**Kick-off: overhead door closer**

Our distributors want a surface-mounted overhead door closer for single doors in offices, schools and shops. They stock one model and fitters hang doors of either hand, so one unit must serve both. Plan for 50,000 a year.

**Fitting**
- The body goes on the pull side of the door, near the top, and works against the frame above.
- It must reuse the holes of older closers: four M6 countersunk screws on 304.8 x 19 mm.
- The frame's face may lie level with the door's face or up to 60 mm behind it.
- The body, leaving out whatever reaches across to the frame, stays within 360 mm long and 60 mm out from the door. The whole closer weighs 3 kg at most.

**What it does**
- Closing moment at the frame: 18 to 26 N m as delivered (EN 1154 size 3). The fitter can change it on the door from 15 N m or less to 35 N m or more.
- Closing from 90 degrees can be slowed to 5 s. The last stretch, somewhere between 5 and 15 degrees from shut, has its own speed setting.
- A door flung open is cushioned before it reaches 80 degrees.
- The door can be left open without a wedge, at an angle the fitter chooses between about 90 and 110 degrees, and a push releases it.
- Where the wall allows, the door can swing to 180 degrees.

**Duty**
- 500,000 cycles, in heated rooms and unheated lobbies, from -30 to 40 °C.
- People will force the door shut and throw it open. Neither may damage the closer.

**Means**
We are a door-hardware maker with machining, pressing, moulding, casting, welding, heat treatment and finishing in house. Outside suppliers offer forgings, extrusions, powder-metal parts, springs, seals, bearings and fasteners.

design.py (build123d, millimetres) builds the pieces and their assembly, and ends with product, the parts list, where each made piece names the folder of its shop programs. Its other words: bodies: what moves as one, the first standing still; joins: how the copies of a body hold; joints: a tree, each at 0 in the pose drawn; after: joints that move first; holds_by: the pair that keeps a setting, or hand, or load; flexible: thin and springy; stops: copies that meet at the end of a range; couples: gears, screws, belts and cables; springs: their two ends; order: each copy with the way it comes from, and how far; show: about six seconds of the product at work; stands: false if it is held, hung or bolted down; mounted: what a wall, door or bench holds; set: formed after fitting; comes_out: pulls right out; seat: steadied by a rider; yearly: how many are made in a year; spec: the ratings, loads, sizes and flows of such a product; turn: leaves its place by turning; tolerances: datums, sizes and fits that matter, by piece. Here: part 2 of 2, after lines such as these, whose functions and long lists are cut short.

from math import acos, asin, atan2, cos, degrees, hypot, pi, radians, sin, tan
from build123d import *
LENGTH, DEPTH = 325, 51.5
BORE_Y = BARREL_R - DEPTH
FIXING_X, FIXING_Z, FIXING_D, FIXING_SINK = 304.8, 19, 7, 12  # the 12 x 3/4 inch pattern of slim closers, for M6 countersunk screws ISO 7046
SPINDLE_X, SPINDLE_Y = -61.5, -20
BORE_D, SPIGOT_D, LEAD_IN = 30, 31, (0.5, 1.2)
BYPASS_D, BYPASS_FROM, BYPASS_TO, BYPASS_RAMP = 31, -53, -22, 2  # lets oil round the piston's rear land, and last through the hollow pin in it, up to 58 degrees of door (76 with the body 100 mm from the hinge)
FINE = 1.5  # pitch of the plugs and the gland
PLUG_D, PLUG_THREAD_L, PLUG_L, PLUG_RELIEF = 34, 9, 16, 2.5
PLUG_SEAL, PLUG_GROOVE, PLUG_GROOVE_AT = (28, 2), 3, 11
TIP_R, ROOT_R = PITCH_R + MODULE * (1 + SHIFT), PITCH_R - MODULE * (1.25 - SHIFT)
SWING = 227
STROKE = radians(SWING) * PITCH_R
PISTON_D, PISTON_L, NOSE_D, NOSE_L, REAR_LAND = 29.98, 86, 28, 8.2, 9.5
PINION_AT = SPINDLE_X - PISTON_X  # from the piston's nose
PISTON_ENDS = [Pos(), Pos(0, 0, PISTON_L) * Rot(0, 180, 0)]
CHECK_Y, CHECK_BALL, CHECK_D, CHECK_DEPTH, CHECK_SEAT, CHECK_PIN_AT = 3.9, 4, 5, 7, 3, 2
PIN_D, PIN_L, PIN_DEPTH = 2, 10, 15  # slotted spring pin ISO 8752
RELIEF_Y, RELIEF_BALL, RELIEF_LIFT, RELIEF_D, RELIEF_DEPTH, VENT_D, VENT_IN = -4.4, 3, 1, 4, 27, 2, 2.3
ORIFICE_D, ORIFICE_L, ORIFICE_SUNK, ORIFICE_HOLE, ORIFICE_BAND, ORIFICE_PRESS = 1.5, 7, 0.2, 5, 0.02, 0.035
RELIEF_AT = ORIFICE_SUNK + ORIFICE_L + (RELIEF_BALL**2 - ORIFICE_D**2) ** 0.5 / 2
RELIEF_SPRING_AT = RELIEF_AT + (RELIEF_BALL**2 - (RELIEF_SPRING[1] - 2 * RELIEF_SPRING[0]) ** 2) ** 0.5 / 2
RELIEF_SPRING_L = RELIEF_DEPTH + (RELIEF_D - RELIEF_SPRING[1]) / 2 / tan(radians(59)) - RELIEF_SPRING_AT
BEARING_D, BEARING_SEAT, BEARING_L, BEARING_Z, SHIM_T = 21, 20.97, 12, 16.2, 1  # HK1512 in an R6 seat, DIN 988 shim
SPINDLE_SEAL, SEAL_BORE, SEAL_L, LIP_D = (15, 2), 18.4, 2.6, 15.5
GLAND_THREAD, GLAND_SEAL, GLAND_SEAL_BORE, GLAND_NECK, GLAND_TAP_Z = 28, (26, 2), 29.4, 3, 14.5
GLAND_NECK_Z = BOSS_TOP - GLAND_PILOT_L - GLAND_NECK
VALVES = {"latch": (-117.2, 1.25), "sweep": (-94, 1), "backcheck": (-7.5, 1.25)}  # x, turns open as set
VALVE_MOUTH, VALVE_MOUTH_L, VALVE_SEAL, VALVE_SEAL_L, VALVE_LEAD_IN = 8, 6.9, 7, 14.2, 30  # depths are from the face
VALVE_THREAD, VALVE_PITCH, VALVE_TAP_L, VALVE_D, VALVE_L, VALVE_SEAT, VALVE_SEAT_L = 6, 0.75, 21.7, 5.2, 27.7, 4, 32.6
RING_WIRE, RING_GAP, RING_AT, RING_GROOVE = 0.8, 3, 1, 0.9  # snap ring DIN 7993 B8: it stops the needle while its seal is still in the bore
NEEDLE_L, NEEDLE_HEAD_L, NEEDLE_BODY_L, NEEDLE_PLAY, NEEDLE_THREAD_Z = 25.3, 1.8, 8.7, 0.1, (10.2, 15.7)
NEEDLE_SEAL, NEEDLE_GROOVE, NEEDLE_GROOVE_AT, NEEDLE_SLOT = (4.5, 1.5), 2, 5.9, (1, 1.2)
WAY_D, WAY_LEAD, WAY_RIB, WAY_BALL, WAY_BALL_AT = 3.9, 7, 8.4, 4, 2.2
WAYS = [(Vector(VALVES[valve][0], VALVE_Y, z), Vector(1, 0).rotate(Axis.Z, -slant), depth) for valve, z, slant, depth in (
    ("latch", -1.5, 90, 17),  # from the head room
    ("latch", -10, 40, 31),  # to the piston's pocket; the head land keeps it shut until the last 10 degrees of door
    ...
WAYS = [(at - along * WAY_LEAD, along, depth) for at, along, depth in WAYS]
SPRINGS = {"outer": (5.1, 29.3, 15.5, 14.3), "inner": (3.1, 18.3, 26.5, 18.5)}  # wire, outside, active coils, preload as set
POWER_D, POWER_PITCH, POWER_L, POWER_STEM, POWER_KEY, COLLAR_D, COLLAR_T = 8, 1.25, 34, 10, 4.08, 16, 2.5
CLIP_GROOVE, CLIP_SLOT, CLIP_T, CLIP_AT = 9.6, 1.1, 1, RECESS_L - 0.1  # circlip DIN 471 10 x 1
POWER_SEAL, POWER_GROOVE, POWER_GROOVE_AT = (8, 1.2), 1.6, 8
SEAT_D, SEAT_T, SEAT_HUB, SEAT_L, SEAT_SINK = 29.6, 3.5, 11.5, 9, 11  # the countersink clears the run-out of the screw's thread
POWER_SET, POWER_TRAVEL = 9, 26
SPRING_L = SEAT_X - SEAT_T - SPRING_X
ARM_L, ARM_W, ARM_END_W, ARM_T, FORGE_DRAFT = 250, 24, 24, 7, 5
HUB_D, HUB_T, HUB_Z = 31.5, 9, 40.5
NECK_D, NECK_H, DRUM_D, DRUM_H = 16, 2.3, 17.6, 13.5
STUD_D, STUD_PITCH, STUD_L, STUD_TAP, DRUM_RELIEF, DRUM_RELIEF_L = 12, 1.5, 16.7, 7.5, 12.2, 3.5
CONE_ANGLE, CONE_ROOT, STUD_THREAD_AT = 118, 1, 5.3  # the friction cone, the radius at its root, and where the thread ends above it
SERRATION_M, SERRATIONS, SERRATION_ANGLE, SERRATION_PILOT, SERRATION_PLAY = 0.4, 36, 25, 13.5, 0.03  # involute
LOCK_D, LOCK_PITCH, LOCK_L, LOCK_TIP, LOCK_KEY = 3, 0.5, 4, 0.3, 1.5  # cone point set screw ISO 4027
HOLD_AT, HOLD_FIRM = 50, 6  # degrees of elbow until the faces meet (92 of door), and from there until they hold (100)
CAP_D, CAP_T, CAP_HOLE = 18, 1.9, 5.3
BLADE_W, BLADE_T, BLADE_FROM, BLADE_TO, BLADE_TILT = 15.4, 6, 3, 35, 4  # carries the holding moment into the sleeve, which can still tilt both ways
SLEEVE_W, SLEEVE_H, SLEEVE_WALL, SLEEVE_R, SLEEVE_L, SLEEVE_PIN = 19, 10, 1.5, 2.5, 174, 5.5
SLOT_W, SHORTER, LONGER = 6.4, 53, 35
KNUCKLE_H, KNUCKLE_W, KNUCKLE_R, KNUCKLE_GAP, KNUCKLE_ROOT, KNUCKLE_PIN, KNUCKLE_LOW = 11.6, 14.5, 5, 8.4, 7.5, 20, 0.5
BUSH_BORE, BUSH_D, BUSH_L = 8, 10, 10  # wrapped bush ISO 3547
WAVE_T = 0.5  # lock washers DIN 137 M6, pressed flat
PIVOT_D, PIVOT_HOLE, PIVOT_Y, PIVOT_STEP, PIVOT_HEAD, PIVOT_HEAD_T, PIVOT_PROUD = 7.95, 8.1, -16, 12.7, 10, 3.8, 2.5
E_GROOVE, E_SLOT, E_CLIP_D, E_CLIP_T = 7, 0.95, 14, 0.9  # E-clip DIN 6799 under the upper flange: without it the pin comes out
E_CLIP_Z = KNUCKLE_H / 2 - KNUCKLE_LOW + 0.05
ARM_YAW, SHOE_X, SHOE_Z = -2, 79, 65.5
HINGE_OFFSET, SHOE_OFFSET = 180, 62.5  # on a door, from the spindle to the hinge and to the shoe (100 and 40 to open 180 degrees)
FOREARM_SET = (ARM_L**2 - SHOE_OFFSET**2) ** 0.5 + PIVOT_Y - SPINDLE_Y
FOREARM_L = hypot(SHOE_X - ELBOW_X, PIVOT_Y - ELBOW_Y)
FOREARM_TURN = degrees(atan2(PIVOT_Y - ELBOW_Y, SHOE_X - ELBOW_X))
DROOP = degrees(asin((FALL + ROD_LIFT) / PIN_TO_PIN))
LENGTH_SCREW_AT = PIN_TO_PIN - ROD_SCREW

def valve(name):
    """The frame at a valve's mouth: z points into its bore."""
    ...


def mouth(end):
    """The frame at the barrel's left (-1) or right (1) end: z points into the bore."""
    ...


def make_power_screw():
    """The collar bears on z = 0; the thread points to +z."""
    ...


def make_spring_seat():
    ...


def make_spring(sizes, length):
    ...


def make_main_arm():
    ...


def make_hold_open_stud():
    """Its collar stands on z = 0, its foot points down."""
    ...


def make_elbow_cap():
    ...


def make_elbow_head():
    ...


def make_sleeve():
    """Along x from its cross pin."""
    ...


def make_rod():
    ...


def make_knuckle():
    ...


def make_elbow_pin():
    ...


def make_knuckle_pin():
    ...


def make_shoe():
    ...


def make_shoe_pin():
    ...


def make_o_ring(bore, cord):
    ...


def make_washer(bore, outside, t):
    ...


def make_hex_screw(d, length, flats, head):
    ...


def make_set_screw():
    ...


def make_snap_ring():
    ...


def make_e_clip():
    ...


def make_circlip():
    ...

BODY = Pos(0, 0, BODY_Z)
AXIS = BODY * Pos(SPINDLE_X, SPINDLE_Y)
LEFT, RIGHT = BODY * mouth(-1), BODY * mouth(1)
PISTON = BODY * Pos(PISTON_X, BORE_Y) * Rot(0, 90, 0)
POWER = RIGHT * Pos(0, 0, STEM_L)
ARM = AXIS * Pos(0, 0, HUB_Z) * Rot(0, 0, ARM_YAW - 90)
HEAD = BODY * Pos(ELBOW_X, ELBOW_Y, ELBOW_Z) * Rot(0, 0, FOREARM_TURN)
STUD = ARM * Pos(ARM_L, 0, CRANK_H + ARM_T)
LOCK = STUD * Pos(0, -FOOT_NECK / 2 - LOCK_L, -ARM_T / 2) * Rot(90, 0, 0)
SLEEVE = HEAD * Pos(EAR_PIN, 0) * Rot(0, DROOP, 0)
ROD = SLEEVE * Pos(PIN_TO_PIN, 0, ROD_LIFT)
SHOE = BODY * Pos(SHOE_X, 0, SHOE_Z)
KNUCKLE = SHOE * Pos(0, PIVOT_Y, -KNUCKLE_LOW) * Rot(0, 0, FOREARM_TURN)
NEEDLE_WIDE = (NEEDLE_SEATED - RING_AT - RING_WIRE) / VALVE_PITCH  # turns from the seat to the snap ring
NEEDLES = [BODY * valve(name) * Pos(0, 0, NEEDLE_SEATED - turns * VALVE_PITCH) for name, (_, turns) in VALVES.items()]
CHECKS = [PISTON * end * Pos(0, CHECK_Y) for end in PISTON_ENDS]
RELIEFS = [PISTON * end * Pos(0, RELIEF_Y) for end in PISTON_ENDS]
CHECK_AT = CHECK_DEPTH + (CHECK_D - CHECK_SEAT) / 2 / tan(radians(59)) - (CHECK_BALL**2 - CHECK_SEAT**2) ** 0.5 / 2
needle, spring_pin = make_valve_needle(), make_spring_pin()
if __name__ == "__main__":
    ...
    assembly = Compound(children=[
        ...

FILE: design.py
        PISTON * Pos(0, 0, PISTON_L) * make_spring(SPRINGS["outer"], SPRING_L),  # Outer spring-1
        PISTON * Pos(0, 0, PISTON_L) * make_spring(SPRINGS["inner"], SPRING_L),  # Inner spring-1
        POWER * make_power_screw(),  # Power screw-1
        RIGHT * Pos(0, 0, POWER_GROOVE_AT + POWER_GROOVE / 2) * make_o_ring(*POWER_SEAL),  # Power seal-1
        RIGHT * Pos(0, 0, CLIP_AT - CLIP_T) * make_circlip(),  # Circlip-1

        POWER * Pos(0, 0, COLLAR_T + POWER_SET) * make_spring_seat(),  # Spring seat-1
        *[place * needle for place in NEEDLES],  # Valve needle
        *[place * Pos(0, 0, NEEDLE_GROOVE_AT + NEEDLE_GROOVE / 2) * make_o_ring(*NEEDLE_SEAL) for place in NEEDLES],  # Needle seal
        *[BODY * valve(name) * Pos(0, 0, RING_AT + RING_WIRE / 2) * make_snap_ring() for name in VALVES],  # Needle ring
        ARM * make_main_arm(),  # Main arm-1
        ARM * Pos(0, 0, HUB_T) * make_washer(6.4, 18, 1.6),  # Arm washer-1
        ARM * Pos(0, 0, HUB_T + 1.6) * make_washer(6.4, 12, WAVE_T),  # Lock washer-1
        ARM * Pos(0, 0, HUB_T + 1.6 + WAVE_T) * make_hex_screw(6, 12, 10, 4),  # Arm screw-1
        STUD * make_hold_open_stud(),  # Hold-open stud-1
        LOCK * make_set_screw(),  # Hold-open screw-1
        HEAD * make_elbow_head(),  # Elbow head-1
        STUD * Pos(0, 0, STUD_L) * make_elbow_cap(),  # Elbow cap-1
        STUD * Pos(0, 0, STUD_L + CAP_T) * make_hex_screw(5, 8, 8, 3.5),  # Cap screw-1
        SLEEVE * make_sleeve(),  # Sleeve-1
        SLEEVE * Rot(90, 0, 0) * make_elbow_pin(),  # Elbow pin-1
        ROD * make_rod(),  # Rod-1
        SLEEVE * Pos(LENGTH_SCREW_AT, 0, SLEEVE_H / 2) * make_washer(6.4, 12, 1.6),  # Washer-1
        SLEEVE * Pos(LENGTH_SCREW_AT, 0, SLEEVE_H / 2 + 1.6) * make_washer(6.4, 12, WAVE_T),  # Lock washer-2
        SLEEVE * Pos(LENGTH_SCREW_AT, 0, SLEEVE_H / 2 + 1.6 + WAVE_T) * make_hex_screw(6, 10, 10, 4),  # Length screw-1
        KNUCKLE * make_knuckle(),  # Knuckle-1
        KNUCKLE * Pos(-KNUCKLE_PIN, 0) * Rot(-90, 0, 0) * make_knuckle_pin(),  # Knuckle pin-1
        KNUCKLE * Pos(0, 0, -BUSH_L / 2) * make_washer(BUSH_BORE, BUSH_D, BUSH_L),  # Bush-1
        SHOE * make_shoe(),  # Shoe-1
        SHOE * Pos(0, PIVOT_Y) * make_shoe_pin(),  # Shoe pin-1
        SHOE * Pos(0, PIVOT_Y, E_CLIP_Z) * Rot(0, 0, 90) * make_e_clip(),  # E-clip-1
    ])


def point(place, x=0, y=0, z=0):
    return list((place * Pos(x, y, z)).position)


def way(place, x=0, y=0, z=1):
    return list((place * Pos(x, y, z)).position - place.position)


def door_at(angle):
    """The arm's pivots and length on a door that is opened so far."""
    hinge = Vector(SPINDLE_X - HINGE_OFFSET, -6)
    reach = hinge + (Vector(SPINDLE_X + SHOE_OFFSET, PIVOT_Y) - hinge).rotate(Axis.Z, angle) - Vector(SPINDLE_X, SPINDLE_Y)
    arm = degrees(atan2(reach.Y, reach.X) - acos((ARM_L**2 + reach.length**2 - FOREARM_SET**2) / (2 * ARM_L * reach.length)))
    forearm = reach - Vector(ARM_L, 0).rotate(Axis.Z, arm)
    spindle, swing = arm + 90 - ARM_YAW, degrees(atan2(forearm.Y, forearm.X)) % 360 - FOREARM_TURN
    return {"spindle": round(spindle, 1), "elbow": round(swing - spindle, 1), "shoe": round(angle - swing, 1), "length": round(FOREARM_SET - FOREARM_L, 1)}


def made(name, material, finish, *threads):
    return {name: {"folder": name.lower().replace(" ", "_").replace("-", "_"), "material": material, "finish": finish, "threads": list(threads)}}


def thread(male, d, pitch, start, end, place=Pos()):
    return {"male": male, "d": d, "pitch": pitch, "from": point(place, z=start), "to": point(place, z=end)}


def copies(name, count):
    return [f"{name}-{k + 1}" for k in range(count)]


def put(what, direction=None, travel=40):
    return {"put": what if isinstance(what, list) else [what], **({"from": direction, "travel": travel} if direction else {})}


def o_ring(size):
    return {"bought": "ORING {}x{}".format(*size), "material": "rubber NBR"}

def opened(name, turns):
    """A needle's joint value so many turns off its seat."""
    return (VALVES[name][1] - turns) * 360


def oil(room, spindle, through=None, shut_at=None):
    """The way between a room and the pinion chamber through one valve, the others being shut. The valve shuts it, or the piston does at shut_at."""
    wide = {**{name: CHECK_LIFT for name in CHECK_JOINTS}, **{name: RELIEF_LIFT for name in RELIEF_JOINTS}, **{name: opened(name, NEEDLE_WIDE) for name in VALVES}}
    shut = {"spindle": spindle, **{name: opened(name, 0) if name in VALVES else 0 for name in wide}}
    free = {**shut, through: wide[through]} if through else shut
    return {"of": "hydraulic oil", "bar": 50, "in": room, "out": point(AXIS, y=TIP_R + 1), "open": free, "shut": {**free, "spindle": shut_at} if shut_at else shut, "bore": 0.5}


CHECK_JOINTS, RELIEF_JOINTS = ["check", "rear check"], ["relief", "rear relief"]
HEAD_ROOM, SPRING_ROOM = point(PISTON, z=1), point(PISTON, z=PISTON_L + 2 * STROKE)
WHITE, UP, DOWN, TO_LEFT, TO_RIGHT = "white paint", [0, 0, 1], [0, 0, -1], [-1, 0, 0], [1, 0, 0]
BEARING = {"bought": "drawn cup needle bearing HK1512, 15 x 21 x 12", "finish": "bright steel"}
PLUG_THREAD = thread(True, PLUG_D, FINE, 0, PLUG_THREAD_L)
CHECK_LIFT = CHECK_AT - CHECK_BALL / 2 - CHECK_PIN_AT - PIN_D / 2

ELBOW_RANGE = [-HOLD_AT - HOLD_FIRM, 22]  # from held open, as set, to the forearm against the main arm
TILT_RANGE = [-BLADE_TILT - DROOP, BLADE_TILT - DROOP]
KNUCKLE_RANGE = [-106, 51]  # off the frame, until the shoe meets the rod or the body

product = {
    "name": "Hydraulic door closer",
    "yearly": 50000,
    "pieces": {
        **made("Housing", "aluminium A380", WHITE, *[thread(False, PLUG_D, FINE, 0, PLUG_THREAD_L - PLUG_RELIEF, mouth(end)) for end in (-1, 1)],
               thread(False, GLAND_THREAD, FINE, GLAND_NECK_Z, GLAND_TAP_Z, Pos(SPINDLE_X, SPINDLE_Y)),
               *[thread(False, VALVE_THREAD, VALVE_PITCH, VALVE_SEAL_L, VALVE_TAP_L, valve(name)) for name in VALVES]),
        **made("End plug", "aluminium 6061-T6", WHITE, PLUG_THREAD),
        **made("Spring plug", "aluminium 6061-T6", WHITE, PLUG_THREAD),
        **made("Gland", "aluminium 6061-T6", WHITE, thread(True, GLAND_THREAD, FINE, BEARING_Z, GLAND_NECK_Z)),
        **made("Pinion", "case-hardening steel 16MnCr5", WHITE),
        **made("Piston", "case-hardening steel 16MnCr5", "steel"),
        **made("Relief seat", "brass C360", "brass"),
        **made("Relief spring", "spring steel", "blackened steel"),
        **made("Outer spring", "spring steel", "blackened steel"),
        **made("Inner spring", "spring steel", "blackened steel"),
        **made("Power screw", "bolt steel 23MnB4", "dark grey paint", thread(True, POWER_D, POWER_PITCH, COLLAR_T + POWER_PITCH, COLLAR_T + POWER_L)),
        **made("Spring seat", "sintered steel", "steel", thread(False, POWER_D, POWER_PITCH, 0, SEAT_L)),
        **made("Valve needle", "brass C360", "brass", thread(True, VALVE_THREAD, VALVE_PITCH, *NEEDLE_THREAD_Z)),
        **made("Main arm", "steel C45", WHITE),
        **made("Hold-open stud", "case-hardening steel 16MnCr5", WHITE, thread(True, STUD_D, STUD_PITCH, STUD_THREAD_AT, STUD_L)),
        **made("Elbow cap", "steel DC01", WHITE),
        **made("Elbow head", "alloy steel 42CrMo4", WHITE, thread(False, STUD_D, STUD_PITCH, DRUM_RELIEF_L - DRUM_H / 2, DRUM_H / 2)),
        **made("Sleeve", "structural steel S355", WHITE),
        **made("Rod", "mild steel S235", WHITE),
        **made("Knuckle", "cast steel", WHITE),
        **made("Shoe", "aluminium A380", WHITE),
        **{pin: {"folder": pin.lower().replace(" ", "_"), "material": "cold-heading steel C10C", "finish": WHITE, "set": True} for pin in ("Elbow pin", "Knuckle pin")},
        **made("Shoe pin", "cold-heading steel C10C", WHITE),
        "Port ball": {"bought": f"BALL {WAY_BALL}"},
        "Check ball": {"bought": f"BALL {CHECK_BALL}"},
        "Relief ball": {"bought": f"BALL {RELIEF_BALL}"},
        "Plug seal": o_ring(PLUG_SEAL), "Gland seal": o_ring(GLAND_SEAL), "Spindle seal": o_ring(SPINDLE_SEAL),
        "Power seal": o_ring(POWER_SEAL), "Needle seal": o_ring(NEEDLE_SEAL),
        "Bearing cup": {**BEARING, "material": "case-hardened sheet steel", "grams": 6.05},
        "Bearing needles": {**BEARING, "material": "bearing steel 100Cr6 needles in a steel cage", "grams": 4.95},
        "Thrust shim": {"bought": "shim ring 15 x 21 x 1, steel, DIN 988", "material": "steel strip, cold rolled", "finish": "steel", "grams": 1.3},
        "Spring pin": {"bought": "slotted spring pin ISO 8752 2 x 10, heavy duty, 2.82 kN", "material": "spring steel", "finish": "oiled spring steel", "grams": 0.15, "flexible": True},
        "Circlip": {"bought": "shaft circlip DIN 471 10 x 1, groove 9.6 x 1.1", "material": "spring steel", "finish": "blackened spring steel", "grams": 0.43, "flexible": True},
        "Needle ring": {"bought": "round wire snap ring DIN 7993 B8, in a bore 8, wire 0.8", "material": "spring steel", "finish": "steel, oiled", "grams": 0.09, "flexible": True},
        "Bush": {"bought": "wrapped composite bush 8 x 10 x 10", "material": "mild steel strip with sintered bronze and PTFE lining", "finish": "tin-plated steel", "grams": 2.12},
        "E-clip": {"bought": f"DIN6799 {E_GROOVE}"},
        "Arm screw": {"bought": "ISO4017 M6x12", "finish": WHITE},
        "Arm washer": {"bought": "large or penny washer ISO7093 M6, 18 x 1.6, zinc steel", "material": "mild steel", "finish": WHITE, "grams": 2.79},
        "Washer": {"bought": "ISO7089 M6", "finish": WHITE},
        "Lock washer": {"bought": "DIN137 M6", "finish": WHITE},
        "Hold-open screw": {"bought": "cone point set screw ISO 4027 M3 x 4, socket 1.5", "material": "alloy steel 45H", "finish": "zinc steel", "grams": 0.14,
                            "threads": [thread(True, LOCK_D, LOCK_PITCH, 0, (LOCK_D - LOCK_TIP) / 2 - LOCK_L)]},
        "Cap screw": {"bought": "ISO4017 M5x8", "finish": WHITE},
        "Length screw": {"bought": "ISO4017 M6x10", "finish": WHITE}},
    "bodies": {
        "housing": ["Housing-1"],
        "arm": ["Pinion-1", *copies("Bearing needles", 2), "Main arm-1", "Arm washer-1", "Lock washer-1", "Arm screw-1"],
        "piston": ["Piston-1", *copies("Spring pin", 2), *copies("Relief seat", 2)],
        **{f"{name} ball": [f"Check ball-{k}"] for k, name in enumerate(CHECK_JOINTS, 1)},
        **{f"{name} ball": [f"Relief ball-{k}"] for k, name in enumerate(RELIEF_JOINTS, 1)},
        "power screw": ["Power screw-1", "Spring pin-3", "Power seal-1", "Circlip-1"],
        "seat": ["Spring seat-1"],
        **{f"{name} needle": [f"Valve needle-{k}", f"Needle seal-{k}"] for k, name in enumerate(VALVES, 1)},
        "hold-open screw": ["Hold-open screw-1"],
        "stud": ["Hold-open stud-1", "Elbow cap-1", "Cap screw-1"],
        "head": ["Elbow head-1"],
        "sleeve": ["Sleeve-1", "Elbow pin-1"],
        "rod": ["Rod-1", "Length screw-1", "Washer-1", "Lock washer-2"],
        "knuckle": ["Knuckle-1", "Knuckle pin-1", "Bush-1"],
        "shoe": ["Shoe-1", "Shoe pin-1", "E-clip-1"]},
    "joins": [  # the pressed balls, the plugs and the gland also take anaerobic sealant
        *[[ball, "Housing-1", "press"] for ball in copies("Port ball", len(WAYS))],
        *[[ring, "Housing-1", "snap"] for ring in copies("Needle ring", len(VALVES))],
        *[[copy, "Piston-1", "press"] for copy in copies("Relief seat", 2) + copies("Spring pin", 2)],
        ["Bearing cup-1", "Housing-1", "press"], ["Bearing cup-2", "Gland-1", "press"], ["Bush-1", "Knuckle-1", "press"],
        ["Spring pin-3", "Power screw-1", "press"], ["Circlip-1", "Power screw-1", "snap"], ["E-clip-1", "Shoe pin-1", "snap"],
        ["Elbow pin-1", "Sleeve-1", "stake"], ["Knuckle pin-1", "Knuckle-1", "stake"]],
    "joints": [
        {"name": "spindle", "type": "hinge", "on": "housing", "moves": "arm", "at": point(AXIS), "axis": UP, "range": [0, SWING]},
        {"name": "piston", "type": "slide", "on": "housing", "moves": "piston", "at": point(PISTON), "axis": TO_RIGHT, "range": [0, STROKE]},
        *[{"name": name, "type": "slide", "on": "piston", "moves": f"{name} ball", "at": point(place, z=CHECK_AT), "axis": way(place, z=-1), "range": [0, CHECK_LIFT], "holds_by": "load"}
          for name, place in zip(CHECK_JOINTS, CHECKS)],
        *[{"name": name, "type": "slide", "on": "piston", "moves": f"{name} ball", "at": point(place, z=RELIEF_AT), "axis": way(place), "range": [0, RELIEF_LIFT], "holds_by": "load"}
          for name, place in zip(RELIEF_JOINTS, RELIEFS)],
        {"name": "power", "type": "hinge", "on": "housing", "moves": "power screw", "at": point(POWER), "axis": TO_RIGHT,
         "range": [-POWER_SET / POWER_PITCH * 360, (POWER_TRAVEL - POWER_SET) / POWER_PITCH * 360], "holds_by": ["Power screw-1", "Spring plug-1"]},
        # no key guides the seat: the springs' ends grip it with three times the torque of its PTFE-coated thread
        {"name": "seat", "type": "slide", "on": "housing", "moves": "seat", "at": point(POWER), "axis": TO_LEFT, "range": [-POWER_SET, POWER_TRAVEL - POWER_SET]},
        *[{"name": name, "type": "screw", "on": "housing", "moves": f"{name} needle", "at": point(place), "axis": way(place), "pitch": VALVE_PITCH,
           "range": [opened(name, NEEDLE_WIDE), opened(name, 0)], "holds_by": [f"Needle seal-{k}", "Housing-1"]} for k, (name, place) in enumerate(zip(VALVES, NEEDLES), 1)],
        {"name": "hold-open", "type": "screw", "on": "arm", "moves": "hold-open screw", "at": point(LOCK), "axis": way(LOCK), "pitch": LOCK_PITCH,
         "range": [0, 2520], "comes_out": True, "holds_by": ["Hold-open screw-1", "Hold-open stud-1"]},
        {"name": "stud", "type": "turn-slide", "on": "arm", "moves": "stud", "at": point(STUD), "axis": UP, "range": {"slide": [0, 8], "turn": [-360 / SERRATIONS, 360 / SERRATIONS]},
         "comes_out": True, "after": {"hold-open": 1080, "stud.slide": 8}, "holds_by": ["Hold-open screw-1", "Hold-open stud-1"]},
        {"name": "elbow", "type": "screw", "on": "stud", "moves": "head", "at": point(HEAD), "axis": UP, "pitch": STUD_PITCH, "range": ELBOW_RANGE},
        # the two cross pins are free pivots: the frame that the shoe is screwed to holds them at their angles
        {"name": "elbow pin", "type": "hinge", "on": "head", "moves": "sleeve", "at": point(SLEEVE), "axis": way(SLEEVE, 0, 1, 0), "range": TILT_RANGE},
        {"name": "length", "type": "slide", "on": "sleeve", "moves": "rod", "at": point(ROD), "axis": way(SLEEVE, 1, 0, 0), "range": [-SHORTER, LONGER], "holds_by": ["Rod-1", "Sleeve-1"]},
        {"name": "knuckle pin", "type": "hinge", "on": "rod", "moves": "knuckle", "at": point(ROD), "axis": way(SLEEVE, 0, 1, 0), "range": KNUCKLE_RANGE},
        {"name": "shoe", "type": "hinge", "on": "knuckle", "moves": "shoe", "at": point(KNUCKLE), "axis": UP, "range": [-130, 70]}],
    "stops": [
        {"joint": "piston", "at": 0, "between": ["Piston-1", "End plug-1"]},
        {"joint": "piston", "at": STROKE, "between": ["Piston-1", "Pinion-1"]},
        *[{"joint": name, "at": 0, "between": [f"Relief ball-{k}", f"Relief seat-{k}"]} for k, name in enumerate(RELIEF_JOINTS, 1)],
        {"joint": "elbow", "at": ELBOW_RANGE[0], "between": ["Elbow head-1", "Hold-open stud-1"]},
        *[{"joint": "elbow pin", "at": at, "between": ["Sleeve-1", "Elbow head-1"]} for at in TILT_RANGE],
        {"joint": "seat", "at": -POWER_SET, "between": ["Spring seat-1", "Power screw-1"]},
        {"joint": "seat", "at": POWER_TRAVEL - POWER_SET, "between": ["Spring seat-1", "Spring pin-3"]},
        {"joint": "hold-open", "at": 0, "between": ["Hold-open screw-1", "Hold-open stud-1"]},
        {"joint": "stud.slide", "at": 0, "between": ["Hold-open stud-1", "Main arm-1"]},
        *[{"joint": name, "at": opened(name, turns), "between": [f"Valve needle-{k}", stop]} for k, name in enumerate(VALVES, 1) for turns, stop in ((0, "Housing-1"), (NEEDLE_WIDE, f"Needle ring-{k}"))]],
    "couples": [
        {"follows": "piston", "drive": "spindle", "ratio": STROKE / SWING, "between": ["Piston-1", "Pinion-1"]},
        {"follows": "seat", "drive": "power", "ratio": POWER_PITCH / 360, "between": ["Spring seat-1", "Power screw-1"]}],
    "springs": [
        *[{"copy": spring, "from": ["piston", point(PISTON, z=PISTON_L)], "to": ["seat", point(PISTON, z=PISTON_L + SPRING_L)]} for spring in ("Outer spring-1", "Inner spring-1")],
        *[{"copy": f"Relief spring-{k}", "from": [f"{name} ball", point(place, z=RELIEF_SPRING_AT)], "to": ["piston", point(place, z=RELIEF_SPRING_AT + RELIEF_SPRING_L)]}
          for k, (name, place) in enumerate(zip(RELIEF_JOINTS, RELIEFS), 1)]],
    "order": [
        put("Housing-1"),
        *[put(f"Port ball-{k}", list(-along), 60) for k, (_, along, _) in enumerate(WAYS, 1)],
        put("Spindle seal-1", UP, 70), put(["Bearing cup-1", "Bearing needles-1"], UP, 70), put("Thrust shim-1", UP, 60),
        {"group": "piston", "steps": [put("Piston-1"), *[step for k, end in ((1, TO_LEFT), (2, TO_RIGHT)) for step in (
            put(f"Check ball-{k}", end), put(f"Spring pin-{k}", [0, 1, 0]), put(f"Relief spring-{k}", end), put(f"Relief ball-{k}", end), put(f"Relief seat-{k}", end))]]},
        put("@piston", TO_LEFT, 140),
        {"group": "end plug", "steps": [put("End plug-1"), put("Plug seal-1", TO_RIGHT)]},
        put("@end plug", TO_LEFT),
        # with the piston against its plug, the pinion goes in with a corner of its square to the front
        put("Pinion-1", UP, 80), put("Thrust shim-2", UP),
        {"group": "gland", "steps": [put("Gland-1"), put("Gland seal-1", DOWN), put("Spindle seal-2", DOWN), put(["Bearing cup-2", "Bearing needles-2"], DOWN)]},
        put("@gland", UP),
        put("Outer spring-1", TO_RIGHT, 210), put("Inner spring-1", TO_RIGHT, 210),
        {"group": "power screw", "steps": [put("Power screw-1"), put("Power seal-1", TO_RIGHT), put("Spring seat-1", TO_LEFT), put("Spring pin-3", [0, 1, 0])]},
        {"group": "spring plug", "steps": [put("Spring plug-1"), put("Plug seal-2", TO_LEFT), put("@power screw", TO_LEFT), put("Circlip-1", TO_RIGHT)]},
        put("@spring plug", TO_RIGHT, 90),
        # the body is filled with oil through the valve holes here, all but 3 ml of air that take up its expansion; the oil is no piece
        *[step for k in (1, 2, 3) for step in (
            {"group": f"needle {k}", "steps": [put(f"Valve needle-{k}"), put(f"Needle seal-{k}", DOWN)]}, put(f"@needle {k}", UP), put(f"Needle ring-{k}", UP))],
        put("Main arm-1", UP), put("Arm washer-1", UP), put("Lock washer-1", UP), put("Arm screw-1", UP), put("Hold-open stud-1", UP), put("Hold-open screw-1", way(LOCK)),
        {"group": "sleeve", "steps": [put("Elbow head-1"), put("Sleeve-1", way(SLEEVE, 1, 0, 0), 60), put("Elbow pin-1", way(SLEEVE, 0, 1, 0))]},
        put("@sleeve", UP), put("Elbow cap-1", UP), put("Cap screw-1", UP),
        {"group": "rod", "steps": [put("Knuckle-1"), put("Bush-1", UP), put("Rod-1", way(ROD, -1, 0, 0)), put("Knuckle pin-1", way(KNUCKLE, 0, -1, 0))]},
        put("@rod", way(SLEEVE, 1, 0, 0), 140), put("Washer-1", way(SLEEVE)), put("Lock washer-2", way(SLEEVE)), put("Length screw-1", way(SLEEVE)),
        put("Shoe-1", [0, 1, 0]), put("Shoe pin-1", UP), put("E-clip-1", [0, -1, 0])],
    "show": [{"move": door_at(angle), "seconds": seconds, "steady": True} for angle, seconds in
             ((0, 0.6), (20, 0.4), (45, 0.4), (70, 0.4), (100, 0.7), (70, 0.9), (45, 0.9), (25, 0.8), (10, 0.7), (0, 0.6))],
    "spec": {
        "size": [LENGTH, None, None], "grams": 2300,
        "mates": [["Housing-1", f"holes {FIXING_X}"], ["Housing-1", f"holes {FIXING_Z}"]],
        "work": [{"drive": "spindle", "by": "arm", "out": "piston", "travel": STROKE}],
        "loads": [{"in": "Housing-1", "bar": 80}, {"joint": "spindle", "newton_metres": 60}, {"joint": "elbow", "newton_metres": 70}],
        "flows": [oil(HEAD_ROOM, 120, "sweep"), oil(HEAD_ROOM, 120, "sweep", shut_at=30), oil(HEAD_ROOM, 30, "latch"), oil(HEAD_ROOM, 30, "latch", shut_at=120),
                  oil(HEAD_ROOM, 120, "check"), oil(HEAD_ROOM, 120, "relief"), oil(SPRING_ROOM, 100, shut_at=135),
                  *[oil(SPRING_ROOM, 170, name) for name in ("backcheck", "rear check", "rear relief")]]},
    "tolerances": {  # the piston seals by its fit alone, and only their fit holds the relief seats against their springs
        "Housing": {"features": [{"at": [x, BORE_Y - BORE_D / 2, 0], "size": "H5"} for x in (SPINDLE_X, BYPASS_TO / 2)]},
        "Piston": {"features": [{"at": [0, -PISTON_D / 2, PINION_AT], "size": "h5"},
                                *[{"at": point(end, y=RELIEF_Y, z=ORIFICE_L / 2), "d": ORIFICE_HOLE, "size": [0, ORIFICE_BAND]} for end in PISTON_ENDS]]},
        "Relief seat": {"features": [{"at": [(ORIFICE_HOLE + ORIFICE_PRESS) / 2, 0, ORIFICE_L / 2], "size": "h6"}]}},
    "stands": False,
    "mounted": ["Housing-1", "Shoe-1"],
}
